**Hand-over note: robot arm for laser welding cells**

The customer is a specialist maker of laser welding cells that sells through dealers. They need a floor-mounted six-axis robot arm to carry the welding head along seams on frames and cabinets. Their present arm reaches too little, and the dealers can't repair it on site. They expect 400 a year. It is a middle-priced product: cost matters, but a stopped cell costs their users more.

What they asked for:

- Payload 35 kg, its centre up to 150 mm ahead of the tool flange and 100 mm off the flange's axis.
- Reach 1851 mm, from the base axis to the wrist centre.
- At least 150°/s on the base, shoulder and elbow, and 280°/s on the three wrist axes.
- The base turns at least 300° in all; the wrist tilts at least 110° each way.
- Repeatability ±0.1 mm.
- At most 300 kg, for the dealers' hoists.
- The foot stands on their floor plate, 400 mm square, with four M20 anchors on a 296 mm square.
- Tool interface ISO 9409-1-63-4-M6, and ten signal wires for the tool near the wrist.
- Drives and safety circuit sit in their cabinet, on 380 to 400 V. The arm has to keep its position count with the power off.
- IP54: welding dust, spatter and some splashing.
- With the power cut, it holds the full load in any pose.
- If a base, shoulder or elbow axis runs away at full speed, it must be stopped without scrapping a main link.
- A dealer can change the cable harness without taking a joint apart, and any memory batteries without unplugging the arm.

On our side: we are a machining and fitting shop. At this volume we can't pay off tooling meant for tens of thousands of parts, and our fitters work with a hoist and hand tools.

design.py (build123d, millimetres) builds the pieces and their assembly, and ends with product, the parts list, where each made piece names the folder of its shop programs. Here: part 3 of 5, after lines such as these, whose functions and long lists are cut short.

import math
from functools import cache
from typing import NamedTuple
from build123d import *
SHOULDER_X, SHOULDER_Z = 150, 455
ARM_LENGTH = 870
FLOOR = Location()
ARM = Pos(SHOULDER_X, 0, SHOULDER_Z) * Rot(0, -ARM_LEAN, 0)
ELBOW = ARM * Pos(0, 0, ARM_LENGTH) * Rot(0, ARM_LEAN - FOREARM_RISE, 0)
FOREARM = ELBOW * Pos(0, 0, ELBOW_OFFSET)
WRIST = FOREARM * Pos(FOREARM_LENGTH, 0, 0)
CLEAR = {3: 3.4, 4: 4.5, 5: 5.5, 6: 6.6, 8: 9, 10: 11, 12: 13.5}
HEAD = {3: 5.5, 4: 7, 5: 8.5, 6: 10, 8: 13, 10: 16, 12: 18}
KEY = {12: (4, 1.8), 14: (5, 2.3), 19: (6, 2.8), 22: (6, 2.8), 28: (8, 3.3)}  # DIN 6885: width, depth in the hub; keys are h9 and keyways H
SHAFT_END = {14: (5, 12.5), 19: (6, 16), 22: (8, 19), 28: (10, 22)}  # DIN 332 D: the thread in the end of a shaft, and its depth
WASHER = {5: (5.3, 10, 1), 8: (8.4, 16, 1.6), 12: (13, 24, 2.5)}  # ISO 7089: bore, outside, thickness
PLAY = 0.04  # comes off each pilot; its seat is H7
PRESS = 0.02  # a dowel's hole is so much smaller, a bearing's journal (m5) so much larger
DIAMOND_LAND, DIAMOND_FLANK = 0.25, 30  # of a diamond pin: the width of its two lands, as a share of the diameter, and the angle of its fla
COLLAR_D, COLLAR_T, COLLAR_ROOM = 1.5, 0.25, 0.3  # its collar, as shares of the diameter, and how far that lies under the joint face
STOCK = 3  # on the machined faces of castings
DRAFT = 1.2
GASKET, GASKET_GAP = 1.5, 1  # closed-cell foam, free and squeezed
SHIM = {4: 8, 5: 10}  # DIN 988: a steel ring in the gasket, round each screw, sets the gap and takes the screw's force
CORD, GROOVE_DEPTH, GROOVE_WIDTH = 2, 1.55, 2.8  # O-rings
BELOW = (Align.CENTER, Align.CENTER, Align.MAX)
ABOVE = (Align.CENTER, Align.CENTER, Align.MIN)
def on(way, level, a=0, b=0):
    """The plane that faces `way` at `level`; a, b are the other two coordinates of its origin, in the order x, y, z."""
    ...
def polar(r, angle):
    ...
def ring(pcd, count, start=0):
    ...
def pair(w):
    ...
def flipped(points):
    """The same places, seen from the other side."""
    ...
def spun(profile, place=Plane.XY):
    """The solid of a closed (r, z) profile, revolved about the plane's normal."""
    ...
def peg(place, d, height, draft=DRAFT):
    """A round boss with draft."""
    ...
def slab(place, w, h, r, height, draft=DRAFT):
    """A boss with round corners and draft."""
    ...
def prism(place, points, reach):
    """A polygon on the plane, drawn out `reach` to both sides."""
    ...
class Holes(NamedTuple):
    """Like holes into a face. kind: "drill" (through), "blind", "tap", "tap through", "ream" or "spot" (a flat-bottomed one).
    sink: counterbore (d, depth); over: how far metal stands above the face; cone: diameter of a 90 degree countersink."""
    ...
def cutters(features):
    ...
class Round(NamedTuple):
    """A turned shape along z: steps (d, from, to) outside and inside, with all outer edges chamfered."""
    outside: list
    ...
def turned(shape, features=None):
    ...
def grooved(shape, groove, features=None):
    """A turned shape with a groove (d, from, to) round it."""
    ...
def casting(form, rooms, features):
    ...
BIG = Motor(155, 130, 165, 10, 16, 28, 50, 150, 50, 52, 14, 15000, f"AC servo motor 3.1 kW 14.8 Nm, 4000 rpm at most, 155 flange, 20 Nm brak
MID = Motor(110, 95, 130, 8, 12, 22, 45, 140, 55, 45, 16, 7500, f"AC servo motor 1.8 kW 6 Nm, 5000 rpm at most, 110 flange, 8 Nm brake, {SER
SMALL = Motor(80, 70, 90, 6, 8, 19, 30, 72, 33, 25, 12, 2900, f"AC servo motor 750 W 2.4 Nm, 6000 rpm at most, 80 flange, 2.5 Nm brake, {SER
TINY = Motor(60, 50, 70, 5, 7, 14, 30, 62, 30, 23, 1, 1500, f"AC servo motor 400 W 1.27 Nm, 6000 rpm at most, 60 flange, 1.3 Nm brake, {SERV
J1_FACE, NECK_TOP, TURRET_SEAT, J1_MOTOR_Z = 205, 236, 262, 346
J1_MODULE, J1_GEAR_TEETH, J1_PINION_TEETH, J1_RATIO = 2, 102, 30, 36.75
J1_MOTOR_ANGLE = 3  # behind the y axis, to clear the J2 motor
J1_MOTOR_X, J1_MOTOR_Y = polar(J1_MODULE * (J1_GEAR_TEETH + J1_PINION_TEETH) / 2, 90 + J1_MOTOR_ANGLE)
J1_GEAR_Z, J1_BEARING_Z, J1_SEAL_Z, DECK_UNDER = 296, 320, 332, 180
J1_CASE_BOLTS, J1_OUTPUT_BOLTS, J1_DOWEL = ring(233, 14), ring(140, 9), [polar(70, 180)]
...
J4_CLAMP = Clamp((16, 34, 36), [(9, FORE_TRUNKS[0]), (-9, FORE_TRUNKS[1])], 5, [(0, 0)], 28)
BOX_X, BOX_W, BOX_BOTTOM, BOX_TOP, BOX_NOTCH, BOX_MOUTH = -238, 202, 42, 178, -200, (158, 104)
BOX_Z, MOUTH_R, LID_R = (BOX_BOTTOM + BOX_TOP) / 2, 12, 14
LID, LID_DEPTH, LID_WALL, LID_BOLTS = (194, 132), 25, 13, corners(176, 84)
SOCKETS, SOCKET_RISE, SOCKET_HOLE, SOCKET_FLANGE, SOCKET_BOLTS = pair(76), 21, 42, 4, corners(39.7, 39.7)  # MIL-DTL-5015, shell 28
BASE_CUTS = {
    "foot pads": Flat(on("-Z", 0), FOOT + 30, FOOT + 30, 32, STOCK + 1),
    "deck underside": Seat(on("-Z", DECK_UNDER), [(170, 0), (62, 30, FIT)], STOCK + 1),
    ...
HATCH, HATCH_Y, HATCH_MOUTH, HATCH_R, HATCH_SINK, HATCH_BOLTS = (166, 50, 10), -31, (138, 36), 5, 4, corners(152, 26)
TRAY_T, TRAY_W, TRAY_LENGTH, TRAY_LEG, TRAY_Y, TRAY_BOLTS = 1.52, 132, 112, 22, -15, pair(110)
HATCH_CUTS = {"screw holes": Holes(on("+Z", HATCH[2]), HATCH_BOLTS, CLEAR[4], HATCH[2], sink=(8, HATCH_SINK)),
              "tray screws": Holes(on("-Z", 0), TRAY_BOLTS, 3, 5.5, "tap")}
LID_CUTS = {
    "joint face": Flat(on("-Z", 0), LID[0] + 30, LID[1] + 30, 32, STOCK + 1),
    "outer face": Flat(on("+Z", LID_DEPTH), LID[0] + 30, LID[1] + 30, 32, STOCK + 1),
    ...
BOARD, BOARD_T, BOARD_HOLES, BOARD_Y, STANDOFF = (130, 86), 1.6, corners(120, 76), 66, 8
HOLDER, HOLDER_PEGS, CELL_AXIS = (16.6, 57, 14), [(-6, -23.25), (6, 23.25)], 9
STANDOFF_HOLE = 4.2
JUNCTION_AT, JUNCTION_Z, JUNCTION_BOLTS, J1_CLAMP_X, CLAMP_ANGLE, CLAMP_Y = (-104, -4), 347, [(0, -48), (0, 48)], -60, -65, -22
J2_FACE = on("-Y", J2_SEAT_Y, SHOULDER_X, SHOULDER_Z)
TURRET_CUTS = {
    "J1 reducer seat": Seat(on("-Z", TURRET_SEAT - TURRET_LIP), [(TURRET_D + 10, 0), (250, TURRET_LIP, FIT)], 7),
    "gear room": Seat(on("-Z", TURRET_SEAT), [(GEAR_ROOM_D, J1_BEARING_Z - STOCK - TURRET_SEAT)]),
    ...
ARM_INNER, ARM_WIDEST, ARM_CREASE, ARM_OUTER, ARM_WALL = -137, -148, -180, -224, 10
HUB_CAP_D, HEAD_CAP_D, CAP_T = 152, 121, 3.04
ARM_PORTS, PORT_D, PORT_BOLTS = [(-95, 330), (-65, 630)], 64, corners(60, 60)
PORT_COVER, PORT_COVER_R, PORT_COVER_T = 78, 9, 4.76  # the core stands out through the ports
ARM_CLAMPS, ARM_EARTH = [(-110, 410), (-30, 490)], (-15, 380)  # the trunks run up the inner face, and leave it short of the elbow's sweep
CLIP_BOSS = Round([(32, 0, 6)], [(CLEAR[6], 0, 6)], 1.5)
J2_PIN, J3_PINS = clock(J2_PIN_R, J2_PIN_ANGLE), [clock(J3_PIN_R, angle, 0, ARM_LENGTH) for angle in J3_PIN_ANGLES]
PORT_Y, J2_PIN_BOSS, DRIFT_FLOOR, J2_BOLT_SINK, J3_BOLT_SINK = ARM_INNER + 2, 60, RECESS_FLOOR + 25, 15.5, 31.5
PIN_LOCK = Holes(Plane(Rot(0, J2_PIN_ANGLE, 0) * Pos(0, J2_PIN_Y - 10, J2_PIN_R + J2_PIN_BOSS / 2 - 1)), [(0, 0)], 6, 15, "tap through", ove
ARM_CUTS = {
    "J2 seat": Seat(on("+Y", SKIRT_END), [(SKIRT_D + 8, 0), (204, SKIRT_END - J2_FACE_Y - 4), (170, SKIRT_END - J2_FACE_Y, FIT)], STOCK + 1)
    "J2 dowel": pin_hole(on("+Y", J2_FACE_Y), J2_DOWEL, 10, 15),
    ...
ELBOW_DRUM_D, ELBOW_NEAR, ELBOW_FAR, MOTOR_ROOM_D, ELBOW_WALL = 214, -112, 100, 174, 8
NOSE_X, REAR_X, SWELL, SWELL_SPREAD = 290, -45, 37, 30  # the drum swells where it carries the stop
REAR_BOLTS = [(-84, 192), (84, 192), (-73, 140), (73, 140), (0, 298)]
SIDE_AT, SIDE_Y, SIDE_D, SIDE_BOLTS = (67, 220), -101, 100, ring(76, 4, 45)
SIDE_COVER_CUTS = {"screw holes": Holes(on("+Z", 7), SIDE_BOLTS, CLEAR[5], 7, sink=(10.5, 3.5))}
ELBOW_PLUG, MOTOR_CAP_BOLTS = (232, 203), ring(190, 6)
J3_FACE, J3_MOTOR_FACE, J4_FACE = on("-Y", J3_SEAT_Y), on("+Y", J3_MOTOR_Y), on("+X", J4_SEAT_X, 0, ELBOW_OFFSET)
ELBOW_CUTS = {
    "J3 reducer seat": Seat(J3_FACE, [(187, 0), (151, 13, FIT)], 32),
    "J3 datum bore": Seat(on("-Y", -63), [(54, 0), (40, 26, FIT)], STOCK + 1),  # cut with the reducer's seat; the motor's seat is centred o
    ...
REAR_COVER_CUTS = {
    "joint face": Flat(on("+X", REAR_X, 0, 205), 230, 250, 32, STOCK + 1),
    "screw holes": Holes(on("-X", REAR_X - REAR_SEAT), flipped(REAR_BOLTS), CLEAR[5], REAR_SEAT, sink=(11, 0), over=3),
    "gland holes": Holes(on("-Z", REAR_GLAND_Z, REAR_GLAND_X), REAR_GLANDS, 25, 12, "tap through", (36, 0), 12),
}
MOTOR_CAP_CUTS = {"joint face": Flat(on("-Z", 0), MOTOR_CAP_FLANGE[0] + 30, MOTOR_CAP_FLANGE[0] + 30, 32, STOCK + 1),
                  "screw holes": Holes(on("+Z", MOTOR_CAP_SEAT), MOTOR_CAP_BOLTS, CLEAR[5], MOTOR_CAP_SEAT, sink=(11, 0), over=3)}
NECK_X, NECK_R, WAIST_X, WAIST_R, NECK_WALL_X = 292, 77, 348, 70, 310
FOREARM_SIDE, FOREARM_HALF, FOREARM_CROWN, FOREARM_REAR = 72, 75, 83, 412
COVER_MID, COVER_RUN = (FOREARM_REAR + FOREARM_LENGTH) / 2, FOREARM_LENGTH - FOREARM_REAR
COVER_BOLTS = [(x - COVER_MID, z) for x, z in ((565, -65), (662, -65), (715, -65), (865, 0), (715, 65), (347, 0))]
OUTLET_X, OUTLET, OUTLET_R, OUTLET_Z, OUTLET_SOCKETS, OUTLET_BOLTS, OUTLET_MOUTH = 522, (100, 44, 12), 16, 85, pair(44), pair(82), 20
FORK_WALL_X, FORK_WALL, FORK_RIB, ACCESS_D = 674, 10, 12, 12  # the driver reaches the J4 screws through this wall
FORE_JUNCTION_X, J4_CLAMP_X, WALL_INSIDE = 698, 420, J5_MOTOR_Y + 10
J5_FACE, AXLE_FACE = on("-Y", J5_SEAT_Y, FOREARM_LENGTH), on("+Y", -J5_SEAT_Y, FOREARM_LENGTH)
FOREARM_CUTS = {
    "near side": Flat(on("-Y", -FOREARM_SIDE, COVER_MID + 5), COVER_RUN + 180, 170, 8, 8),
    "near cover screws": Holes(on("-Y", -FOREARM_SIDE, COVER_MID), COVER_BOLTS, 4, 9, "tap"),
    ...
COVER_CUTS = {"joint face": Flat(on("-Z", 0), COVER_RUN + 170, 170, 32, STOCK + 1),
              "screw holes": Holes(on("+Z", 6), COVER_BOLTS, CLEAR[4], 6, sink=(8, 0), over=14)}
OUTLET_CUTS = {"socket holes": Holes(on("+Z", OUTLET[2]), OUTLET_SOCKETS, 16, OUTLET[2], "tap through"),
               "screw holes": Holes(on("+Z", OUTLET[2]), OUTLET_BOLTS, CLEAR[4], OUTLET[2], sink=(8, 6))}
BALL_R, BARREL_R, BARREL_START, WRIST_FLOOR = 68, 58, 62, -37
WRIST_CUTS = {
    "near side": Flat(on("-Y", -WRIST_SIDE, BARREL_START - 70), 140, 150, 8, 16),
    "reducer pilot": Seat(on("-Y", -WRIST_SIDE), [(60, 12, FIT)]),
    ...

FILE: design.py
def ball_and_barrel(ball, barrel, end, crown=0):
    meet = math.sqrt(ball ** 2 - barrel ** 2)
    with BuildPart() as body:
        with BuildSketch():
            with BuildLine():
                Polyline((meet, barrel), (end, barrel), (end + crown, 0), (-ball, 0))
                ThreePointArc((-ball, 0), (0, ball), (meet, barrel))
            make_face()
        revolve(axis=Axis.X)
    return body.part


@cache
def wrist_form():
    side, fall = WRIST_SIDE + STOCK, 80 * math.tan(math.radians(DRAFT))
    with BuildPart() as form:
        add(ball_and_barrel(BALL_R, BARREL_R, BARREL_END + STOCK, 3))
        for s in (1, -1):
            cheek = prism(Plane.YZ, [(s * (side + fall), 0), (s * side, 80), (s * 90, 80), (s * 90, -80), (s * side, -80)], 200)
            add(cheek & prism(Plane.XZ, [(-90, 90), (BARREL_START - 2, 90), (BARREL_START - 5, 0), (BARREL_START - 2, -90), (-90, -90)], 100), mode=Mode.SUBTRACT)
    return form.part


@cache
def wrist_room():
    with BuildPart() as room:
        add(ball_and_barrel(BALL_R - 7, 48, BARREL_START + 4))
        add(prism(Plane.YZ, [(WRIST_FLOOR + STOCK, -90), (32, -90), (32, 90), (WRIST_FLOOR + STOCK, 90)], 200), mode=Mode.INTERSECT)
        add(peg(on("+X", BARREL_START), ADAPTER_PILOT - 2 * STOCK, BARREL_END - BARREL_START + 8, 0))
        add([peg(on("+Y", 0), 78, WRIST_SIDE + 8, 0), peg(on("-Y", 0), 54, WRIST_SIDE + 8, 0)])
    return room.part


def make_wrist_body():
    return casting(wrist_form(), [wrist_room()], WRIST_CUTS)


# ---------------------------------------------------------------- gears, pulleys, tubes and other turned pieces
BACKLASH = 0.08


def gear_outline(module, teeth):
    """Involute teeth of 20 degrees; one tooth lies on +x."""
    pitch = module * teeth / 2
    base, root, tip = pitch * math.cos(math.radians(20)), pitch - 1.25 * module, pitch + module
    involute = lambda r: math.degrees(math.tan(a := math.acos(base / r)) - a) if r > base else 0
    half = lambda r: math.degrees((math.pi * module - 2 * BACKLASH) / (4 * pitch)) + involute(pitch) - involute(r)
    edges = []
    for k in range(teeth):
        angle = 360 * k / teeth
        rise, fall = ([polar(r, angle + s * half(r)) for r in (root, pitch, tip)] for s in (-1, 1))
        edges += [Edge.make_three_point_arc(*rise), Edge.make_line(rise[2], fall[2]), Edge.make_three_point_arc(*fall[::-1]),
                  Edge.make_line(fall[0], polar(root, angle + 360 / teeth - half(root)))]
    return Wire(edges)


def keyway(shaft, low, high):
    width, depth = KEY[shaft]
    return Solid.make_box(shaft / 2 + depth, width, high - low, Plane((0, -width / 2, low)))


def key(shaft, low, high):
    width, depth = KEY[shaft]
    return Solid.make_box(shaft / 2 + depth - 0.2, width - PLAY, high - low, Plane((0, (PLAY - width) / 2, low)))


def spur_gear(shape, module, teeth, width, features, shaft=None):
    """Teeth from z = 0 to the width."""
    with BuildPart() as gear:
        add(turned(shape, features))
        with BuildSketch():
            Circle(module * (teeth + 4) / 2)
            add(Face(gear_outline(module, teeth)), mode=Mode.SUBTRACT)
        extrude(amount=width, mode=Mode.SUBTRACT)
        if shaft:
            add(keyway(shaft, shape.outside[0][1], shape.outside[-1][2]), mode=Mode.SUBTRACT)
    return gear.part


def make_j1_centre_gear():
    return spur_gear(J1_GEAR, J1_MODULE, J1_GEAR_TEETH, J1_GEAR_WIDTH, J1_GEAR_CUTS)


def make_j1_pinion():
    return spur_gear(J1_PINION, J1_MODULE, J1_PINION_TEETH, J1_PINION_WIDTH, J1_PINION_CUTS, BIG.shaft)


def make_j4_gear():
    return spur_gear(J4_GEAR, J4_MODULE, J4_GEAR_TEETH, J4_WIDTH, J4_GEAR_CUTS)


def make_j4_pinion():
    return spur_gear(J4_PINION, J4_MODULE, J4_PINION_TEETH, J4_WIDTH, J4_PINION_CUTS, SMALL.shaft)


def pulley(shape, teeth, shaft, features=None):
    """The second step of the shape carries the teeth."""
    d, low, high = shape.outside[1]
    with BuildPart() as wheel:
        add(turned(shape, features))
        with BuildSketch(mode=Mode.PRIVATE) as toothed:
            Circle(d / 2)
            with PolarLocations(d / 2 - TOOTH_DEPTH + TOOTH_GAP, teeth):
                SlotOverall(2 * TOOTH_GAP, TOOTH_GAP, mode=Mode.SUBTRACT)
            fillet([corner for corner in toothed.vertices() if math.hypot(corner.X, corner.Y) > d / 2 - 0.01], TOOTH_TIP)
        with BuildSketch(Plane.XY.offset(low)):
            Circle(d / 2 + 1)
            add(toothed.sketch, mode=Mode.SUBTRACT)
        extrude(amount=high - low, mode=Mode.SUBTRACT)
        add(keyway(shaft, *shape.inside[0][1:]), mode=Mode.SUBTRACT)
    return wheel.part


def make_driven_pulley():
    return pulley(DRIVEN, DRIVEN_TEETH, 12)


def make_motor_pulley():
    return pulley(DRIVER, DRIVER_TEETH, SMALL.shaft, DRIVER_CUTS)


def make_j1_cable_tube():
    return grooved(J1_TUBE, J1_TUBE_GROOVE, J1_TUBE_CUTS)


def make_j4_cable_tube():
    return turned(J4_TUBE, J4_TUBE_CUTS)


def make_stub_axle():
    return turned(AXLE, AXLE_CUTS)


def make_clip_boss():
    return turned(CLIP_BOSS)


def make_cable_liner():
    return turned(LINER, LINER_CUTS)


def make_j6_adapter():
    return turned(ADAPTER, ADAPTER_CUTS)


def make_wrist_nose():
    with BuildPart() as nose:
        add(grooved(NOSE, NOSE_SEAM, {**NOSE_CUTS, "zero mark": NOSE_MARK}))
        add(spun([(NOSE_D / 2 - NOSE_EDGE, NOSE_LENGTH), (NOSE_D / 2, NOSE_LENGTH - NOSE_EDGE), (NOSE_D / 2, NOSE_LENGTH)]), mode=Mode.SUBTRACT)
    return nose.part


def make_tool_flange():
    return turned(FLANGE, FLANGE_CUTS)


def make_stop_pin():
    return grooved(STOP_PIN, STOP_GROOVE)


def make_shoulder_stop_pin():
    return grooved(SHOULDER_PIN, SHOULDER_GROOVE)


# ---------------------------------------------------------------- plates and blocks
PLATE_R, BLOCK_R = 8, 4


def make_motor_plate():
    with BuildPart() as plate:
        with BuildSketch():
            RectangleRounded(PLATE_W, PLATE_H, PLATE_R)
            with Locations(*PLATE_BOLTS):
                SlotCenterToCenter(PLATE_SLOT, CLEAR[5], mode=Mode.SUBTRACT)
        extrude(amount=PLATE_T)
        add([peg(on("+Z", 0), SMALL.pilot, PLATE_T, 0), *PLATE_CUTS["motor screws"].solids()], mode=Mode.SUBTRACT)
    return plate.part


def make_pressure_ring():
    outside, bore, thickness = PRESSURE_RING
    with BuildPart() as plate:
        with BuildSketch():
            Circle(outside / 2)
            Circle(bore / 2, mode=Mode.SUBTRACT)
            with Locations(*J5_OUTPUT_BOLTS):
                Circle(CLEAR[4] / 2, mode=Mode.SUBTRACT)
        extrude(amount=thickness)
    return plate.part


def block(size, features):
    """It stands out along z from its seat, with round corners and a broken outer edge."""
    with BuildPart() as piece:
        with BuildSketch():
            RectangleRounded(*size[:2], BLOCK_R)
        extrude(amount=size[2])
        chamfer(piece.edges().group_by(Axis.Z)[-1], BLOCK_EDGE)
        add(cutters(features), mode=Mode.SUBTRACT)
    return piece.part


def make_stop_block():
    return block(STOP_BLOCK, STOP_BLOCK_CUTS)


def make_stop_dog():
    return block(DOG, DOG_CUTS)


def make_shoulder_stop_pad():
    return block(J2_PAD, J2_PAD_CUTS)


def make_battery_hatch():
    return block(HATCH, HATCH_CUTS)


def make_zero_block():
    return block(ZERO_BLOCK, ZERO_BLOCK_CUTS)


def make_strap_lug():
    with BuildPart() as lug:
        add(block(LUG, LUG_CUTS))
        with Locations((LUG_SLIT_X, 0, LUG[2])):
            Box(LUG_SLIT, 2 * LUG[1], LUG_SLIT_DEPTH, align=BELOW, mode=Mode.SUBTRACT)
    return lug.part


# ---------------------------------------------------------------- bought: motors
ENCODER_BOX, END_COVER = (92, 84, 32), 18  # of the big motors: length, width and how far it lies off the shaft; the cover under it


def motor_outline(m, relieved=True):
    with BuildSketch() as outline:
        Rectangle(m.frame, m.frame)
        chamfer(outline.vertices(), m.frame * (0.24 if relieved else 0.065))
        fillet(outline.vertices(), m.frame * 0.06)
        with Locations(*m.bolts):
            Circle(HEAD[m.screw] / 2 + 1.5 if relieved else CLEAR[m.screw] / 2, mode=Mode.SUBTRACT)
        if relieved:
            with PolarLocations(m.frame / 2, 4):
                with Locations((0, -m.frame / 5), (0, m.frame / 5)):
                    Rectangle(m.frame / 40, m.frame / 30, mode=Mode.SUBTRACT)
    return outline.sketch


def ring_groove(bore, z, way=-1):
    """For an O-ring in a face at z; the metal lies on the side `way`."""
    r = (bore + CORD) / 2
    return spun([(r + u * GROOVE_WIDTH / 2, z + v * way * GROOVE_DEPTH) for u, v in ((-1, 0), (1, 0), (1, 1), (-1, 1))])


def make_motor_stator(m):
    with BuildPart() as stator:
        extrude(motor_outline(m, False), amount=-m.flange)
        extrude(motor_outline(m).moved(Pos(0, 0, -m.flange)), amount=m.flange - m.stator)
        add(peg(Plane.XY, m.pilot - PLAY, 3, 0))
        add([peg(on("-Z", 3), m.shaft + 0.06, 20, 0), peg(on("-Z", -m.flange), 0.5 * m.frame + 0.6, m.stator, 0), ring_groove(m.pilot + 3, 0)], mode=Mode.SUBTRACT)
    return stator.part


def shaft_end(m):
    return Holes(on("+Z", m.shaft_length), [(0, 0)], *SHAFT_END[m.shaft], "spot")


LEAD_CLAMP, LEAD_CLAMP_SCREW = (12, 30, 12), Holes(on("+X", TINY.sockets[0][0], 0, TINY.sockets[0][2]), [(0, 0)], 3, 6, "spot")  # between the J6 motor's two leads


def make_motor_rotor(m):
    """Shaft with its key and tapped end, magnets, brake disc and code disc."""
    brake, code, d = -m.stator - m.brake / 2, -m.stator - m.brake - 8, m.shaft - PLAY
    with BuildPart() as rotor:
        add(turned(Round([(0.4 * m.frame, code, code + 2), (d, code + 2, brake - 2), (0.65 * m.frame, brake - 2, brake + 2), (d, brake + 2, 2 - m.stator),
                          (0.5 * m.frame, 2 - m.stator, -m.flange - 0.1), (d, -m.flange - 0.1, m.shaft_length)])))
        add(key(m.shaft, 5, m.shaft_length - 2))
        add(shaft_end(m).solids(), mode=Mode.SUBTRACT)
    return rotor.part


def make_motor_brake(m):
    middle = -m.stator - m.brake / 2
    with BuildPart() as brake:
        extrude(motor_outline(m).moved(Pos(0, 0, -m.stator)), amount=-m.brake)
        (_, y0, z0), (_, y1, z1), margin = *m.sockets, m.frame / 11
        add(slab(on("+X", m.frame / 2 - 0.5, 0, (z0 + z1) / 2), y1 - y0 + 2.6 * margin, z0 - z1 + 2 * margin, 3, m.socket + 0.5, 0))
        add([peg(on("-Z", -m.stator), m.shaft + 0.06, m.brake, 0), peg(on("-Z", middle + 2.1), 0.65 * m.frame + 2, 4.2, 0)], mode=Mode.SUBTRACT)
        if m is TINY:
            add(LEAD_CLAMP_SCREW.solids(), mode=Mode.SUBTRACT)
    return brake.part


def make_motor_encoder(m):
    top = on("-Z", -m.stator - m.brake)
    with BuildPart() as cap:
        if m is BIG:
            length, width, off = ENCODER_BOX
            add(slab(top, m.frame - 2, m.frame - 2, 62, END_COVER, 5))
            fillet(cap.edges().group_by(Axis.Z)[0], 12)
            add([peg(on("-Z", top.origin.Z, *place), HEAD[m.screw] + 3, END_COVER, 0) for place in m.bolts], mode=Mode.SUBTRACT)
            add(slab(on("-Z", top.origin.Z, off), length, width, 12, m.encoder, 4))
            fillet(cap.edges().group_by(Axis.Z)[0], 4)
            level = top.origin.Z - (m.encoder + END_COVER) / 2
            add([slab(on(way, y, off, level), 54, 20, 3, 9, 0) for way, y in (("+Y", width / 2 - 8), ("-Y", 8 - width / 2))], mode=Mode.SUBTRACT)
            add(slab(on("+X", length / 2 + off - 6, 0, level + 3), 40, 22, 4, 16, 0))
        else:
            add(peg(top, 0.82 * m.frame, m.encoder, 3))
            fillet(cap.edges().group_by(Axis.Z)[0], 3)
        add(peg(top, 0.4 * m.frame + 2, 12, 0), mode=Mode.SUBTRACT)
    return cap.part


# ---------------------------------------------------------------- bought: reducers, each drawn as a case, an output and an input, without its teeth and bearings
def plain(face, at, d, depth):
    return Holes(face, at, d, depth, "spot")


J1_CASE_RING, J1_OUTPUT_RING, J2_RING, J3_RING, J4_RING = 215, 100, 202, 153, 121  # bores of their O-rings
J2_OUTPUT_RING, J3_OUTPUT_RING = 100, 70
# Name: shape, tapped holes, plain holes, O-ring groove (bore, z, side of the metal), keyway, grams
REDUCER_PARTS = {
    "J1 reducer case": (J1_CASE, [], [plain(on("-Z", 33), J1_CASE_BOLTS, CLEAR[10], 24)], (J1_CASE_RING, 57, -1), None, 7500),
    "J1 reducer carrier": (J1_OUTPUT, [plain(on("-Z", 0), J1_OUTPUT_BOLTS, 12, 24)], [plain(on("-Z", 0), J1_DOWEL, 8 + PRESS, 12)], (J1_OUTPUT_RING, 0, 1), None, 10600),
    "J1 reducer input": (J1_INPUT, [plain(on("+Z", 91), J1_GEAR_BOLTS, 6, 8)], [], None, None, 1400),
    "J2 reducer case": (J2_CASE, [], [plain(on("+Z", 20), J2_CASE_BOLTS, CLEAR[10], 20)], (J2_RING, 0, 1), None, 7000),
    "J2 reducer output": (J2_OUTPUT, [plain(on("+Z", 80), J2_OUTPUT_BOLTS, 12, 24)], [plain(on("+Z", 80), J2_DOWEL, 10 + PRESS, 14)], (J2_OUTPUT_RING, 80, -1), None, 14600),
    "J2 reducer input": (J2_INPUT, [], [], None, BIG.shaft, 500),
    "J3 reducer case": (J3_CASE, [], [plain(on("+Z", 15), J3_CASE_BOLTS, CLEAR[8], 15)], (J3_RING, 0, 1), None, 2800),
    "J3 reducer output": (J3_OUTPUT, [plain(on("+Z", 55), J3_OUTPUT_BOLTS, 12, 24)], [plain(on("+Z", 55), J3_DOWEL, 8 + PRESS, 12)], (J3_OUTPUT_RING, 55, -1), None, 5800),
    "J3 reducer input": (J3_INPUT, [], [], None, MID.shaft, 300),
    "J4 reducer case": (J4_CASE, [plain(on("-Z", -28), flipped(J4_BACK_BOLTS), 5, 11)], [plain(on("+Z", 12), J4_CASE_BOLTS, CLEAR[5], 12)], (J4_RING, 0, 1), None, 1500),
    "J4 reducer output": (J4_OUTPUT, [plain(on("+Z", 28), J4_OUTPUT_BOLTS, 6, 14), plain(on("+Z", 28), J4_TUBE_BOLTS, 3, 8)], [plain(on("+Z", 28), flipped(J4_DOWEL), 6 + PRESS, 9)], None, None, 1100),
    "J4 reducer input": (J4_INPUT, [plain(on("-Z", -72), J4_GEAR_BOLTS, 4, 10)], [], None, None, 700),
    "J5 reducer case": (J5_CASE, [], [plain(on("-Z", -8), J5_CASE_BOLTS, CLEAR[4], 8)], None, None, 600),
    "J5 reducer output": (J5_OUTPUT, [plain(on("+Z", 21), J5_OUTPUT_BOLTS, 4, 10)], [plain(on("+Z", 21), J5_DOWEL, 4 + PRESS, 7)], None, None, 550),
    "J5 reducer input": (J5_INPUT, [plain(on("-Z", -15.5), [(0, 0)], 4, 9)], [], None, None, 250),
    "J6 reducer case": (J6_CASE, [], [plain(on("+Z", 8), J6_CASE_BOLTS, CLEAR[5], 8)], None, None, 650),
    "J6 reducer output": (J6_OUTPUT, [plain(on("+Z", 21), J6_OUTPUT_BOLTS, 5, 9)], [plain(on("+Z", 21), J6_DOWEL, 4 + PRESS, 6)], None, None, 600),
    "J6 reducer input": (J6_INPUT, [], [], None, TINY.shaft, 250),
}
REDUCERS = {"J1": "hollow cycloidal reducer, size 120C, 36.75:1, 1176 Nm, with angular-contact main bearings for 3920 Nm, seal and centre-gear bearing",
            "J2": "cycloidal reducer, size 160N, 125.2:1, 1600 Nm, with angular-contact main bearings and seal",
            "J3": "cycloidal reducer, size 60N, 121:1, 600 Nm, with angular-contact main bearings and seal",
            "J4": "hollow strain wave reducer, size 32, 50:1, sealed, with crossed-roller bearing",
            "J5": "strain wave reducer, size 25, 80:1, sealed, with crossed-roller bearing and input shaft",
            "J6": "strain wave reducer, size 25, 80:1, with crossed-roller bearing for 156 Nm"}

def make_reducer_part(name):
    shape, tapped, holes, groove, shaft, _ = REDUCER_PARTS[name]
    with BuildPart() as part:
        add(turned(shape._replace(edge=0.3), dict(enumerate(tapped + holes))))
        if groove:
            add(ring_groove(*groove), mode=Mode.SUBTRACT)
        if shaft:
            add(keyway(shaft, *shape.inside[0][1:]), mode=Mode.SUBTRACT)
        if name == "J5 reducer input":
            add(key(12, -15.5, -9) - peg(on("-Z", 0), 8, 20, 0))
    return part.part


# ---------------------------------------------------------------- bought: bearings, seals, belt and fittings
BEARINGS = {"J1": ("6815", 75, 95, 10, 150), "J4": ("6812", 60, 78, 10, 105), "J5": ("6814", 70, 90, 10, 135)}
SEALS = {"J1": (60, 75, 8), "J2": (45, 62, 8), "J3": (35, 50, 8), "J4": (32, 42, 5), "J6": (80, 95, 8)}  # shaft, bore, width


def make_bearing_ring(axis, inner):
    _, bore, outside, width, _ = BEARINGS[axis]
    edge, race = bore + 0.3 * (outside - bore), bore + 0.7 * (outside - bore)
    if inner:
        return turned(Round([(edge, 0, 3), (race, 3, width - 3), (edge, width - 3, width)], [(bore, 0, width)], 0.3))
    return turned(Round([(outside, 0, width)], [(edge + 2.5, 0, 2.95), (race + 0.06, 2.95, width - 2.95), (edge + 2.5, width - 2.95, width)], 0.3))


def make_lip_seal(axis):
    shaft, bore, width = SEALS[axis]
    r, out = shaft / 2, bore / 2 + 0.1  # its rubber jacket is made over size
    return Part([spun([(r + 0.6, width), (r + 0.6, 0.6 * width), (r - 0.1, 0.3 * width), (r + 0.8, 0.8), (r + 1.8, 0.8), (r + 1.8, width - 1.5), (out - 1.5, width - 1.5), (out - 1.5, 0), (out, 0), (out, width)])])


def make_o_ring(bore):
    with BuildPart() as seal:
        Torus((bore + CORD) / 2, CORD / 2)
    return seal.part


def make_belt():  # a plain band without its teeth
    """From the motor's pulley at the origin to the driven one on +x."""
    def hull(more):
        a, b = DRIVER_D / 2 + more, DRIVEN_D / 2 + more
        angle = math.degrees(math.acos((a - b) / BELT_CENTRES))
        rear = [Vector(polar(a, t)) for t in (angle, 180, -angle)]
        front = [Vector(polar(b, t)) + (BELT_CENTRES, 0, 0) for t in (-angle, 0, angle)]
        return Wire([Edge.make_three_point_arc(*rear), Edge.make_line(rear[2], front[0]), Edge.make_three_point_arc(*front), Edge.make_line(front[2], rear[0])])
    with BuildPart() as belt:
        extrude(Face(hull(BELT_BACK), [hull(0)]), amount=BELT_WIDTH, dir=(0, 0, 1))
    return belt.part


def keyed_head(shape, across, top, depth):
    with BuildPart() as screw:
        add(turned(shape) if isinstance(shape, Round) else shape)
        with BuildSketch(Plane.XY.offset(top)):
            RegularPolygon(across / 2, 6, major_radius=False)
        extrude(amount=-depth, mode=Mode.SUBTRACT)
    return screw.part


HEX_KEY = {3: 2.5, 4: 3, 5: 4, 6: 5, 8: 6, 10: 8, 12: 10}
BUTTON = {3: (5.7, 1.65, 2), 4: (7.6, 2.2, 2.5), 5: (9.5, 2.75, 3), 6: (10.5, 3.3, 4)}  # across, high, key
PLUG = {8: (12, 3, 8), 10: (14, 3, 8), 12: (17, 3, 10), 20: (24, 3, 10)}  # collar across and high, thread length


@cache
def make_screw(standard, d, length):
    if standard == "ISO4762":
        return keyed_head(Round([(d, -length, 0), (HEAD[d], 0, d)], edge=0.08 * d), HEX_KEY[d], d, 0.55 * d)
    if standard == "ISO7380":
        across, high, size = BUTTON[d]
        dome = spun([(0, -length), (0.4 * d, -length), (d / 2, 0.1 * d - length), (d / 2, 0), (across / 2, 0), (across / 2, 0.15 * high), (0.45 * across, 0.4 * high), (0.62 * size + 0.1, high), (0, high)])
        return keyed_head(dome, size, high, 0.6 * high)
    if standard == "ISO10642":
        high = 0.62 * d
        return keyed_head(spun([(0, -length), (0.4 * d, -length), (d / 2, 0.1 * d - length), (d / 2, -high), (d / 2 + high, 0), (0, 0)]), BUTTON[d][2], 0, 0.4 * d)
    if standard == "ISO4026":
        return keyed_head(Round([(d, -length, 0)], edge=0.1 * d), d / 2, 0, 0.4 * length)
    across, high, _ = PLUG[d]
    return keyed_head(Round([(d, -length, 0), (across, 0, high)], edge=0.4), d / 2, high, 5)


def make_dowel(d, length):
    return turned(Round([(d, 0, length)], edge=0.1 * d))


def make_diamond_pin(d, length, shank):
    """A press-fit shank, a collar, and a head that bears on two lands along y only: it clocks a reducer, and leaves the centring to its pilot."""
    land = DIAMOND_LAND * d / 2
    waist = land + d / 2 * math.tan(math.radians(DIAMOND_FLANK))
    head = shank - COLLAR_ROOM
    collar = head - COLLAR_T * d
    with BuildPart() as pin:
        add(turned(Round([(d, 0, collar), (COLLAR_D * d, collar, head), (d - PRESS, head, length)], edge=0.1 * d)))
        with BuildSketch(Plane.XY.offset(head)):
            Circle(d)
            Polygon((waist, 0), (land, d / 2), (-land, d / 2), (-waist, 0), (-land, -d / 2), (land, -d / 2), align=None, mode=Mode.SUBTRACT)
        extrude(amount=length - head, mode=Mode.SUBTRACT)
    return pin.part


def make_washer(bore, outside, thick):
    return turned(Round([(outside, 0, thick)], [(bore, 0, thick)], 0))


def make_stop_sleeve():
    return turned(STOP_SLEEVE)


def make_spacer(d):
    return make_washer(d + 0.1, SHIM[d], GASKET_GAP)


GLAND_THREAD, GLAND_HEIGHT, BACKSHELL = 10, 24, 58


def make_gland(thread, cable_d):  # its two halves, slit insert and cap nut as one body, drawn open
    with BuildPart() as gland:
        add(turned(Round([(thread, -GLAND_THREAD, 0), (thread + 2, 0, GLAND_HEIGHT)], edge=1)))
        with BuildSketch(Plane.XY, Plane.XY.offset(11)):
            RegularPolygon(thread / 2 + 2, 6, major_radius=False)
        extrude(amount=6)
        Hole(cable_d / 2 + 0.2)
    return gland.part


def make_guard_bush(tube):
    """It lines the mouth of a cable tube, which lies at z = 0."""
    bore = tube.inside[0][0]
    return turned(Round([(bore + 2 * PRESS, -10, 0), (bore + 4, 0, 3)], [(bore - 3, -10, 3)], 0.7))


def make_blanking_plug():
    return turned(Round([(ACCESS_D + 0.3, -8, 0), (16, 0, 2)], [(8, -8, 0)]))


def make_base_socket(key_angle):
    """The flange includes its gasket, and a potted backshell shuts in the terminals; the key lies at another angle in each of the two."""
    with BuildPart() as socket:
        with BuildSketch():
            RectangleRounded(50.8, 50.8, 5)
            with Locations(*SOCKET_BOLTS):
                Circle(CLEAR[4] / 2, mode=Mode.SUBTRACT)
        extrude(amount=SOCKET_FLANGE)
        add(turned(Round([(41.3, -BACKSHELL, 2), (44.5, 2, 23)], [(38, 9, 23)])))
        with Locations(Rot(0, 0, key_angle) * Pos(0, 18.5, 9)):
            Box(3, 3, 13, align=ABOVE)
        with BuildSketch(Plane.XY.offset(9)):
            with Locations((0, 0), *(place for k in (1, 2, 3) for place in ring(9.6 * k, 6 * k))):
                Circle(0.8)
        extrude(amount=8)
    return socket.part


TERMINAL_T, TERMINAL_BARREL = 2, (0, 10, 12)


def make_earth_terminal():
    """An angled ring terminal, on its serrated washer."""
    _, y, top = TERMINAL_BARREL
    with BuildPart() as terminal:
        with BuildSketch():
            Circle(5)
            Rectangle(6, y, align=(Align.CENTER, Align.MIN))
            Circle(2.65, mode=Mode.SUBTRACT)
        extrude(amount=TERMINAL_T)
        add(peg(on("+Z", 0, 0, y), 6, top, 0))
    return terminal.part


def make_user_socket():
    return turned(Round([(16, -10, 0), (26, 0, 5), (21, 5, 14)], [(12, 8, 14)], 1))


GRIP_HEIGHT = 6
# In a junction box the cables end in keyed crimp plugs of six poles, 14 across at most and staggered, which pass every tube and gland hole.
# Each cable is laid into a split grip that clamps its jacket. A box is drawn as one block with its lid and plugs
# Size, screws, and the grips: the face, the place on it and the diameter
JUNCTIONS = {"turret": ((44, 112, 56), JUNCTION_BOLTS, [("+X", 15, J1_CLAMP.rise, 23), ("+X", -7, J1_CLAMP.rise, 19), ("+Z", 0, -34, 19), ("+Z", 0, -2, 19),
                                                             ("-X", 36, 16, 20), ("-X", 14, 38, 15), ("+X", 45, 14, 20), ("+X", 45, 33, 15), ("+Z", 0, 16, 9)]),
             "elbow": ((90, 44, 27), pair(44), [*(("+Z", y, -11, 18) for y in (-33, -11, 11, 33)), *((side, z, 14, 11) for side in ("+X", "-X") for z in (-6, 10))]),
             "forearm": ((40, 96, 15), [(0, -38), (0, 38)], [*(("-X", z, 8, d) for z, d in ((-34, 10), (-22, 10), (-8, 10), (6, 10), (22, 13), (38, 13))), ("+X", -38, 9, 9), ("+X", -28, 9, 9)])}


def grip_face(link, k):
    (w, h, high), _, grips = JUNCTIONS[link]
    side, a, b, _ = grips[k]
    return on(side, {"+X": w / 2, "-X": -w / 2, "+Z": high}[side], a, b)


def make_junction(link):
    size, screws, grips = JUNCTIONS[link]
    with BuildPart() as housing:
        add(slab(Plane.XY, *size[:2], 3, size[2], 0))
        add([peg(grip_face(link, k), grip[-1], GRIP_HEIGHT, 0) for k, grip in enumerate(grips)])
        add(Holes(on("+Z", 6), screws, CLEAR[4], 6, "spot", (8.5, 0), size[2]).solids(), mode=Mode.SUBTRACT)
    return housing.part


def make_clamp(clamp):  # its two halves and their rubber inserts as one block
    length, width, height = clamp.size
    with BuildPart() as body:
        add(slab(Plane.XY, length, width, 3, height, 0))
        add([peg(on("+X", -length, y, clamp.rise), d + 0.4, 2 * length, 0) for y, d in clamp.holes], mode=Mode.SUBTRACT)
        with Locations(*clamp.bolts):
            Hole(CLEAR[clamp.screw] / 2)
    return body.part


def make_lead_clamp():  # drawn open
    length, width, height = LEAD_CLAMP
    with BuildPart() as body:
        add(slab(Plane.XY, width, length, 3, height, 0))
        with Locations(*[(y, 0) for _, y, _ in TINY.sockets]):
            Hole(J6_LEAD_D / 2 + 0.2)
        Hole(CLEAR[3] / 2)
    return body.part


def make_hose_clip():
    with BuildPart() as clip:
        add(peg(Plane.XY, 17, 1.5, 0))
        with Locations((10, 0, 0)):
            Box(20, 12, 1.5, align=ABOVE)
        add(turned(Round([(19, -6, 6)], [(16, -6, 6)], 0)).moved(on("+Y", 0, 20, 9.6).location))
        Hole(CLEAR[6] / 2)
    return clip.part


def make_cell_holder():
    with BuildPart() as holder:
        Box(*HOLDER, align=ABOVE)
        add(peg(on("+Y", -25.15, 0, CELL_AXIS), 14.34, 50.3, 0), mode=Mode.SUBTRACT)
        with Locations((0, 0, CELL_AXIS)):
            Box(13.6, 50.3, HOLDER[2], align=ABOVE, mode=Mode.SUBTRACT)
    return holder.part


def make_cell():
    """Its button, the plus pole, is on +z; in the holder it points to the board's plug."""
    return turned(Round([(14.3, 0, 49.1), (5.1, 49.1, 50.3)], edge=0.4))


BOARD_PLUG, BOARD_PLUG_AT = (32.4, 5.8, 7), (0, -36)


def make_board_plug():
    with BuildPart() as plug:
        Box(*BOARD_PLUG, align=ABOVE)
        with Locations((0, 0, 2)):
            Box(BOARD_PLUG[0] - 1.6, BOARD_PLUG[1] - 1.6, 6, align=ABOVE, mode=Mode.SUBTRACT)
    return plug.part


def make_standoff():
    return turned(Round([(STANDOFF_HOLE, 0, STANDOFF)], [(3, 0, STANDOFF)], 0))


# ---------------------------------------------------------------- where the units sit
def at(link, *plane, turn=0):
    return link * on(*plane).location * Rot(0, 0, turn)


J1_UNIT = at(FLOOR, "+Z", J1_FACE)
J1_GEAR_TURN = 180 / J1_GEAR_TEETH + J1_MOTOR_ANGLE * (1 + J1_PINION_TEETH / J1_GEAR_TEETH)  # brings its teeth into mesh
J1_GEAR_AT, J1_INPUT_AT = (at(FLOOR, "+Z", z, turn=J1_GEAR_TURN) for z in (J1_GEAR_Z, J1_FACE))
J1_PINION_AT = at(FLOOR, "+Z", J1_GEAR_Z, J1_MOTOR_X, J1_MOTOR_Y, turn=180)
J1_MOTOR = at(FLOOR, "-Z", J1_MOTOR_Z, J1_MOTOR_X, J1_MOTOR_Y, turn=180)
J2_UNIT, J2_OUTPUT_AT = J2_FACE.location, at(ARM, "-Y", J2_SEAT_Y)
J2_MOTOR = at(FLOOR, "-Y", J2_MOTOR_Y, SHOULDER_X, SHOULDER_Z, turn=-90)
J3_UNIT, J3_OUTPUT_AT = ELBOW * J3_FACE.location, at(ARM, "-Y", J3_SEAT_Y, 0, ARM_LENGTH)
J3_MOTOR = at(ELBOW, "-Y", J3_MOTOR_Y, turn=90)
J4_UNIT = ELBOW * J4_FACE.location
J4_GEAR_AT = at(FOREARM, "+X", J4_GEAR_X, turn=180 / J4_GEAR_TEETH)
J4_MOTOR = at(FOREARM, "+X", J4_MOTOR_X, 0, -J4_MOTOR_DROP, turn=180)
J4_PINION_AT = J4_MOTOR * Pos(0, 0, J4_GEAR_X - J4_MOTOR_X)
GEAR_CASE_AT = at(FOREARM, "+X", J4_MOTOR_X)
J5_UNIT, J5_MOTOR, DRIVER_AT = at(WRIST, "+Y", J5_SEAT_Y), at(FOREARM, "-Y", J5_MOTOR_Y, J5_MOTOR_X), at(FOREARM, "-Y", DRIVER_Y, J5_MOTOR_X)
DRIVEN_AT, AXLE_AT = at(WRIST, "-Y", DRIVEN_Y), FOREARM * AXLE_FACE.location
J6_UNIT, J6_MOTOR, ADAPTER_AT, FLANGE_AT = (at(WRIST, "+X", x) for x in (J6_SEAT_X, J6_MOTOR_X, BARREL_END, J6_FACE_X))
LID_AT = Plane((BOX_X - GASKET_GAP, 0, BOX_Z), (0, -1, 0), (-1, 0, 0)).location
SOCKETS_AT = [LID_AT * Pos(x, SOCKET_RISE, LID_DEPTH) for x, _ in SOCKETS]
HATCH_AT, EARTH_AT = LID_AT * Pos(0, HATCH_Y, LID_DEPTH + GASKET_GAP), BASE_CUTS["earth screw"].face.location
TRAY_AT = HATCH_AT * Pos(0, TRAY_Y, 0) * Rot(-90, 0, 0)
BOARD_AT = TRAY_AT * Pos(0, BOARD_Y, STANDOFF)
MOTOR_CAP_AT = at(ELBOW, "+Y", ELBOW_FAR + GASKET_GAP)
REAR_COVER_AT, SIDE_CAP_AT = ELBOW * Pos(-GASKET_GAP, 0, 0), at(ELBOW, "-Y", SIDE_Y, *SIDE_AT)
COVERS_AT = [at(FOREARM, "-Y", -FOREARM_SIDE - GASKET_GAP, COVER_MID), at(FOREARM, "+Y", FOREARM_SIDE + GASKET_GAP, COVER_MID)]
OUTLET_AT, REAR_FACE_AT = at(FOREARM, "+Z", OUTLET_Z + GASKET_GAP, OUTLET_X), at(ELBOW, "+X", REAR_X)
PORTS_AT = [at(ARM, "+Y", PORT_Y, *place) for place in ARM_PORTS]
STOP_BLOCK_AT, LUG_AT = BASE_CUTS["stop screws"].face.location, BASE_CUTS["lug screw"].face.location
DOG_AT, ARM_EARTH_AT = TURRET_CUTS["dog screws"].face.location, at(ARM, "+Y", ARM_INNER - 1, *ARM_EARTH)
STOP_PAD_AT = TURRET_CUTS["stop pad screws"].face.location
ZERO_AT = [TURRET_CUTS["J1 zero screws"].face.location, TURRET_CUTS["J2 zero screws"].face.location]
SHOULDER_PIN_AT = ARM * ARM_CUTS["J2 pin seat"].face.location
PINS_AT = [*(at(ARM, "+Y", ARM_INNER, *place) for place in J3_PINS), ELBOW * ELBOW_CUTS["stop pin seat"].face.location]
SLEEVES_AT = [STOP_BLOCK_AT * STOP_BLOCK_CUTS["post"].face.location * Pos(0, 0, PIN_COLLAR - STOP_POST), SHOULDER_PIN_AT * Pos(0, 0, J2_PIN_NECK),
              *(place * Pos(0, 0, PIN_COLLAR) for place in PINS_AT[:2])]
CLAMPS_AT = [TURRET_CUTS["clamp screw"].face.location * Rot(0, 0, -90), *(at(ARM, "+Y", ARM_INNER, *place, turn=turn) for place, turn in zip(ARM_CLAMPS, (0, -90)))]
J1_CLAMP_AT, J4_CLAMP_AT = TURRET_CUTS["J1 clamp screws"].face.location, at(FOREARM, "+Y", WALL_INSIDE, J4_CLAMP_X)
LEAD_CLAMP_AT, RING_AT = J6_MOTOR * LEAD_CLAMP_SCREW.face.location, at(WRIST, "+Y", WRIST_FLOOR)
J1_GUARDS_AT = [at(FLOOR, way, DECK_UNDER + z) for way, z in (("-Z", J1_TUBE.outside[0][1]), ("+Z", J1_TUBE.outside[-1][2]))]
J4_GUARDS_AT = [at(FOREARM, way, J4_FACE_X + z) for way, z in (("-X", J4_TUBE.outside[0][1]), ("+X", J4_TUBE.outside[-1][2]))]
JUNCTIONS_AT = {"turret": at(FLOOR, "+Z", JUNCTION_Z, *JUNCTION_AT), "elbow": GEAR_CASE_AT * GEAR_CASE_CUTS["junction screws"].face.location,
                "forearm": FOREARM * FOREARM_CUTS["junction screws"].face.location}
SQUEEZE = Pos(0, 0, -(GASKET + GASKET_GAP) / 2)  # from a cover's face to its gasket's underside


def over(link, holes, grip=0):
    """Where screws sit whose heads bear `grip` above these holes."""
    return [link * place for place in holes.places(grip)]


def around(place, points, z):
    return [place * Pos(x, y, z) for x, y in points]


def on_key(place, holes, shaft, length):
    """A set screw whose tip bears on the key."""
    return over(place, holes, shaft / 2 + KEY[shaft][1] - 0.2 + length - holes.face.origin.X)


CAP, DOME, FLUSH, SET = "ISO4762", "ISO7380", "ISO10642", "ISO4026"
# All screws but the three for earth go in with medium threadlocker. Socket cap screws are class 12.9, tightened to 2, 4, 9, 15, 37, 73 and 129 Nm
# for M3 to M12, and to half of that where the thread or the head's seat is aluminium. The output screws of J2, J3 and J5 bear on hardened washers
# or a steel ring and get the full torque: at a friction of 0.15 these joints hold 6100, 2300 and 440 Nm, and the J5 case 300 Nm.
# The draw bolts and the drift plug go in with sealant.
# Name: standard, d, length, body, places
SCREWS = {
    "J1 carrier screw": (CAP, 12, 45, "base", around(at(FLOOR, "-Z", DECK_UNDER), J1_OUTPUT_BOLTS, 0)),
    "J1 tube screw": (CAP, 5, 16, "base", over(FLOOR, BASE_CUTS["tube screws"], 5)),
    "Stop block screw": (CAP, 10, 50, "base", over(STOP_BLOCK_AT, STOP_BLOCK_CUTS["screw holes"], -11)),
    "Lug screw": (CAP, 6, 40, "base", over(FLOOR, BASE_CUTS["lug screw"], 28)),
    "Strap screw": (CAP, 6, 16, "base", over(LUG_AT, LUG_CUTS["pin hole"], -6.5)),
    "Earth bolt": (CAP, 8, 10, "base", over(FLOOR, BASE_CUTS["earth bolt"], 0.6)),
    "Earth screw": (CAP, 5, 8, "base", over(FLOOR, BASE_CUTS["earth screw"], TERMINAL_T)),
    "Lid screw": (CAP, 5, 30, "base", over(LID_AT, LID_CUTS["screw holes"], -6)),
    "Socket screw": (CAP, 4, 10, "base", over(LID_AT, LID_CUTS["socket screws"], SOCKET_FLANGE)),
    "Hatch screw": (CAP, 4, 14, "base", over(HATCH_AT, HATCH_CUTS["screw holes"], -HATCH_SINK)),
    "Tray screw": (CAP, 3, 6, "base", over(HATCH_AT, HATCH_CUTS["tray screws"], TRAY_T)),
    "Board screw": (CAP, 3, 6, "base", around(BOARD_AT, BOARD_HOLES, BOARD_T)),
    "J1 inlet plug": ("plug", 12, 10, "base", over(FLOOR, BASE_CUTS["grease inlet"])),
    "J1 case screw": (CAP, 10, 40, "turret", over(FLOOR, TURRET_CUTS["J1 case screws"], 24)),
    "J1 motor screw": (CAP, 10, 30, "turret", over(FLOOR, TURRET_CUTS["J1 motor screws"], BIG.flange)),
    "J1 grease plug": ("plug", 10, 8, "turret", over(FLOOR, TURRET_CUTS["J1 grease ports"], -1)),
    "J2 case screw": (CAP, 10, 35, "turret", over(FLOOR, TURRET_CUTS["J2 case screws"], 20)),
    "J2 motor screw": (CAP, 10, 30, "turret", over(FLOOR, TURRET_CUTS["J2 motor screws"], BIG.flange)),
    "J2 grease plug": ("plug", 10, 8, "turret", over(FLOOR, TURRET_CUTS["J2 grease ports"])),
    "Dog screw": (CAP, 6, 40, "turret", over(FLOOR, TURRET_CUTS["dog screws"], DOG[2] - DOG_SINK)),
    "Stop pad screw": (CAP, 6, 40, "turret", over(FLOOR, TURRET_CUTS["stop pad screws"], J2_PAD[2] - J2_PAD_SINK)),
    "J1 zero screw": (CAP, 5, 25, "turret", over(FLOOR, TURRET_CUTS["J1 zero screws"], ZERO_BLOCK[2] - 6)),
    "J2 zero screw": (CAP, 5, 22, "turret", over(FLOOR, TURRET_CUTS["J2 zero screws"], ZERO_BLOCK[2] - 6)),
    "Rim screw": (DOME, 4, 6, "turret", over(FLOOR, TURRET_CUTS["rim screws"])),
    "Clamp screw": (CAP, 6, 35, "turret", over(FLOOR, TURRET_CUTS["clamp screw"], HARNESS_CLAMP.size[2])),
    "J1 clamp screw": (CAP, 5, 55, "turret", over(FLOOR, TURRET_CUTS["J1 clamp screws"], J1_CLAMP.size[2])),
    "Turret junction screw": (CAP, 4, 12, "turret", over(FLOOR, TURRET_CUTS["junction screws"], 6)),
    "J1 gear screw": (CAP, 6, 16, "J1 centre gear", over(J1_GEAR_AT, J1_GEAR_CUTS["bolt holes"])),
    "J1 set screw": (SET, 6, 6, "J1 rotor", on_key(J1_PINION_AT, J1_PINION_CUTS["set screw"], BIG.shaft, 6)),
    "J2 draw bolt": (CAP, 10, 65, "J2 rotor", around(J2_UNIT, [(0, 0)], J2_INPUT.outside[-1][2])),
    "J3 draw bolt": (CAP, 8, 40, "J3 rotor", around(J3_UNIT, [(0, 0)], J3_INPUT.outside[-1][2])),
    "J6 draw bolt": (CAP, 5, 12, "J6 rotor", around(J6_UNIT, [(0, 0)], J6_INPUT.outside[-1][2])),
    "J2 output screw": (CAP, 12, 35, "lower arm", over(ARM, ARM_CUTS["J2 bolts"], WASHER[12][2] - J2_BOLT_SINK)),
    "J3 output screw": (CAP, 12, 45, "lower arm", over(ARM, ARM_CUTS["J3 bolts"], WASHER[12][2] - J3_BOLT_SINK)),
    "Drift plug": (SET, 8, 10, "lower arm", over(ARM, ARM_CUTS["drift thread"])),
    "Shoulder cap screw": (DOME, 4, 10, "lower arm", over(ARM, ARM_CUTS["J2 cap screws"], CAP_T)),
    "Elbow cap screw": (DOME, 4, 10, "lower arm", over(ARM, ARM_CUTS["J3 cap screws"], CAP_T)),
    "Arm pin screw": (CAP, 8, 60, "lower arm", [place * Pos(0, 0, PIN_GRIP) for place in PINS_AT[:2]]),
    "Pin lock screw": (SET, 6, 10, "lower arm", over(ARM, PIN_LOCK, (J2_SHANK - PLAY - J2_PIN_BOSS) / 2 + 1 + 10)),
    "Arm clamp screw": (CAP, 6, 35, "lower arm", over(ARM, ARM_CUTS["clamp screws"], HARNESS_CLAMP.size[2])),
    "Arm earth screw": (CAP, 5, 10, "lower arm", around(ARM_EARTH_AT, [(0, 0)], TERMINAL_T)),
    "Port cover screw": (CAP, 5, 14, "lower arm", over(ARM, ARM_CUTS["port screws"], PORT_COVER_T)),
    "Core plug": ("plug", 20, 10, "lower arm", over(ARM, ARM_CUTS["core plug"], -1)),
    "Clip screw": (DOME, 6, 16, "lower arm", over(ARM, ARM_CUTS["eye screw"], 7.5)),
    "Dress-pack screw": (DOME, 6, 10, "lower arm", over(ARM, ARM_CUTS["dress-pack screws"])),
    "J3 case screw": (CAP, 8, 30, "elbow", over(ELBOW, ELBOW_CUTS["J3 case screws"], 15)),
    "J3 motor screw": (CAP, 8, 25, "elbow", over(ELBOW, ELBOW_CUTS["J3 motor screws"], MID.flange)),
    "J3 grease plug": ("plug", 8, 8, "elbow", over(ELBOW, ELBOW_CUTS["J3 grease ports"])),
    "Motor cap screw": (CAP, 5, 16, "elbow", over(MOTOR_CAP_AT, MOTOR_CAP_CUTS["screw holes"])),
    "Elbow pin screw": (CAP, 8, 60, "elbow", around(PINS_AT[2], [(0, 0)], PIN_GRIP)),
    "J4 case screw": (CAP, 5, 22, "elbow", over(ELBOW, ELBOW_CUTS["J4 case screws"], 12)),
    "Gear case screw": (CAP, 5, 40, "elbow", over(GEAR_CASE_AT, GEAR_CASE_CUTS["bolt holes"], 32 - CASE_LENGTH)),
    "J4 motor screw": (CAP, 6, 18, "elbow", over(GEAR_CASE_AT, GEAR_CASE_CUTS["motor screws"], SMALL.flange)),
    "J4 grease plug": ("plug", 8, 8, "elbow", over(GEAR_CASE_AT, GEAR_CASE_CUTS["grease ports"])),
    "Elbow junction screw": (CAP, 4, 14, "elbow", over(GEAR_CASE_AT, GEAR_CASE_CUTS["junction screws"], 6)),
    "Access plug": ("plug", 10, 8, "elbow", over(ELBOW, ELBOW_CUTS["access plug"], -1)),
    "Side cap screw": (DOME, 5, 12, "elbow", over(SIDE_CAP_AT, SIDE_COVER_CUTS["screw holes"], -3.5)),
    "Rear cover screw": (CAP, 5, 25, "elbow", over(REAR_COVER_AT, REAR_COVER_CUTS["screw holes"])),
    "J4 gear screw": (CAP, 4, 45, "J4 input", over(J4_GEAR_AT, J4_GEAR_CUTS["bolt holes"])),
    "J4 set screw": (SET, 4, 6, "J4 rotor", on_key(J4_PINION_AT, J4_PINION_CUTS["set screw"], SMALL.shaft, 6)),
    "J4 output screw": (CAP, 6, 25, "forearm", around(at(FOREARM, "+X", NECK_WALL_X), J4_OUTPUT_BOLTS, 0)),
    "J4 tube screw": (CAP, 3, 8, "forearm", over(at(FOREARM, "+X", J4_FACE_X), J4_TUBE_CUTS["screw holes"])),
    "J4 clamp screw": (CAP, 5, 45, "forearm", around(J4_CLAMP_AT, J4_CLAMP.bolts, J4_CLAMP.size[2])),
    "J5 case screw": (CAP, 4, 16, "forearm", over(FOREARM, FOREARM_CUTS["J5 case screws"], 8)),
    "Axle screw": (CAP, 4, 14, "forearm", over(FOREARM, FOREARM_CUTS["axle screws"], 7)),
    "Liner screw": (DOME, 3, 6, "forearm", over(AXLE_AT, AXLE_CUTS["liner screws"], 2)),
    "J5 motor screw": (CAP, 6, 14, "forearm", around(J5_MOTOR * Rot(180, 0, 0), SMALL.bolts, SMALL.flange)),
    "Motor plate screw": (CAP, 5, 16, "forearm", over(FOREARM, FOREARM_CUTS["motor plate screws"], PLATE_T + 1)),
    "Forearm junction screw": (CAP, 4, 12, "forearm", over(FOREARM, FOREARM_CUTS["junction screws"], 6)),
    "Outlet screw": (CAP, 4, 14, "forearm", over(OUTLET_AT, OUTLET_CUTS["screw holes"], -6)),
    "Near cover screw": (CAP, 4, 14, "forearm", over(COVERS_AT[0], COVER_CUTS["screw holes"])),
    "Far cover screw": (CAP, 4, 14, "forearm", over(COVERS_AT[1], COVER_CUTS["screw holes"])),
    "J5 set screw": (SET, 4, 6, "J5 rotor", on_key(DRIVER_AT, DRIVER_CUTS["set screw"], SMALL.shaft, 6)),
    "Pulley screw": (CAP, 4, 8, "J5 input", around(DRIVEN_AT, [(0, 0)], 8.5)),
    "J5 output screw": (CAP, 4, 16, "wrist", around(RING_AT, J5_OUTPUT_BOLTS, PRESSURE_RING[2])),
    "Lead clamp screw": (CAP, 3, 16, "wrist", around(LEAD_CLAMP_AT, [(0, 0)], LEAD_CLAMP[2])),

    "J6 motor screw": (CAP, 5, 14, "wrist", over(ADAPTER_AT, ADAPTER_CUTS["motor screws"], TINY.flange)),
    "J6 case screw": (CAP, 5, 30, "wrist", over(ADAPTER_AT, ADAPTER_CUTS["bolt holes"], 8)),
    "Nose screw": (FLUSH, 3, 8, "wrist", [over(ADAPTER_AT, holes, -0.2)[0] for holes in NOSE_CUTS.values()]),
    "Flange screw": (CAP, 5, 12, "flange", over(FLANGE_AT, FLANGE_CUTS["bolt holes"])),
}
# These are diamond pins, pressed in up to the collar with their lands across the line to the joint's axis; the reducer's face shuts the collar in.
# Name: d, length, depth in its hole, body, the mouth of its hole, and the copy that it is pressed into
DOWELS = {
    "J1 dowel": (8, 20, 11, "base", over(FLOOR, BASE_CUTS["dowel"])[0], "Base-1"),
    "J2 dowel": (10, 26, 14, "lower arm", over(ARM, ARM_CUTS["J2 dowel"])[0], "Lower arm-1"),
    "J3 dowel": (8, 20, 11, "lower arm", over(ARM, ARM_CUTS["J3 dowel"])[0], "Lower arm-1"),
    "J4 dowel": (6, 16, 8.5, "forearm", over(FOREARM, FOREARM_CUTS["J4 dowel"])[0], "Forearm-1"),
    "J6 dowel": (4, 10, 5.5, "flange", over(FLANGE_AT, FLANGE_CUTS["dowel"])[0] * Rot(0, 0, 90), "Tool flange-1"),
}
J5_PIN, J5_PIN_AT = (4, 12), around(J5_UNIT, J5_DOWEL, 14)[0]  # a plain dowel: it slides through the wrist body into the reducer, and the pressure ring shuts it in
# Name: the screws' size, body, the face over the gasket, and the screws on it
SPACERS = {"Lid spacer": (5, "base", LID_AT, LID_BOLTS), "Hatch spacer": (4, "base", HATCH_AT, HATCH_BOLTS),
           "Cap spacer": (5, "elbow", MOTOR_CAP_AT, MOTOR_CAP_BOLTS), "Rear spacer": (5, "elbow", REAR_FACE_AT, REAR_BOLTS),
           "Outlet spacer": (4, "forearm", OUTLET_AT, OUTLET_BOLTS),
           "Near spacer": (4, "forearm", COVERS_AT[0], COVER_BOLTS), "Far spacer": (4, "forearm", COVERS_AT[1], COVER_BOLTS)}
SUNK = GROOVE_DEPTH / 2
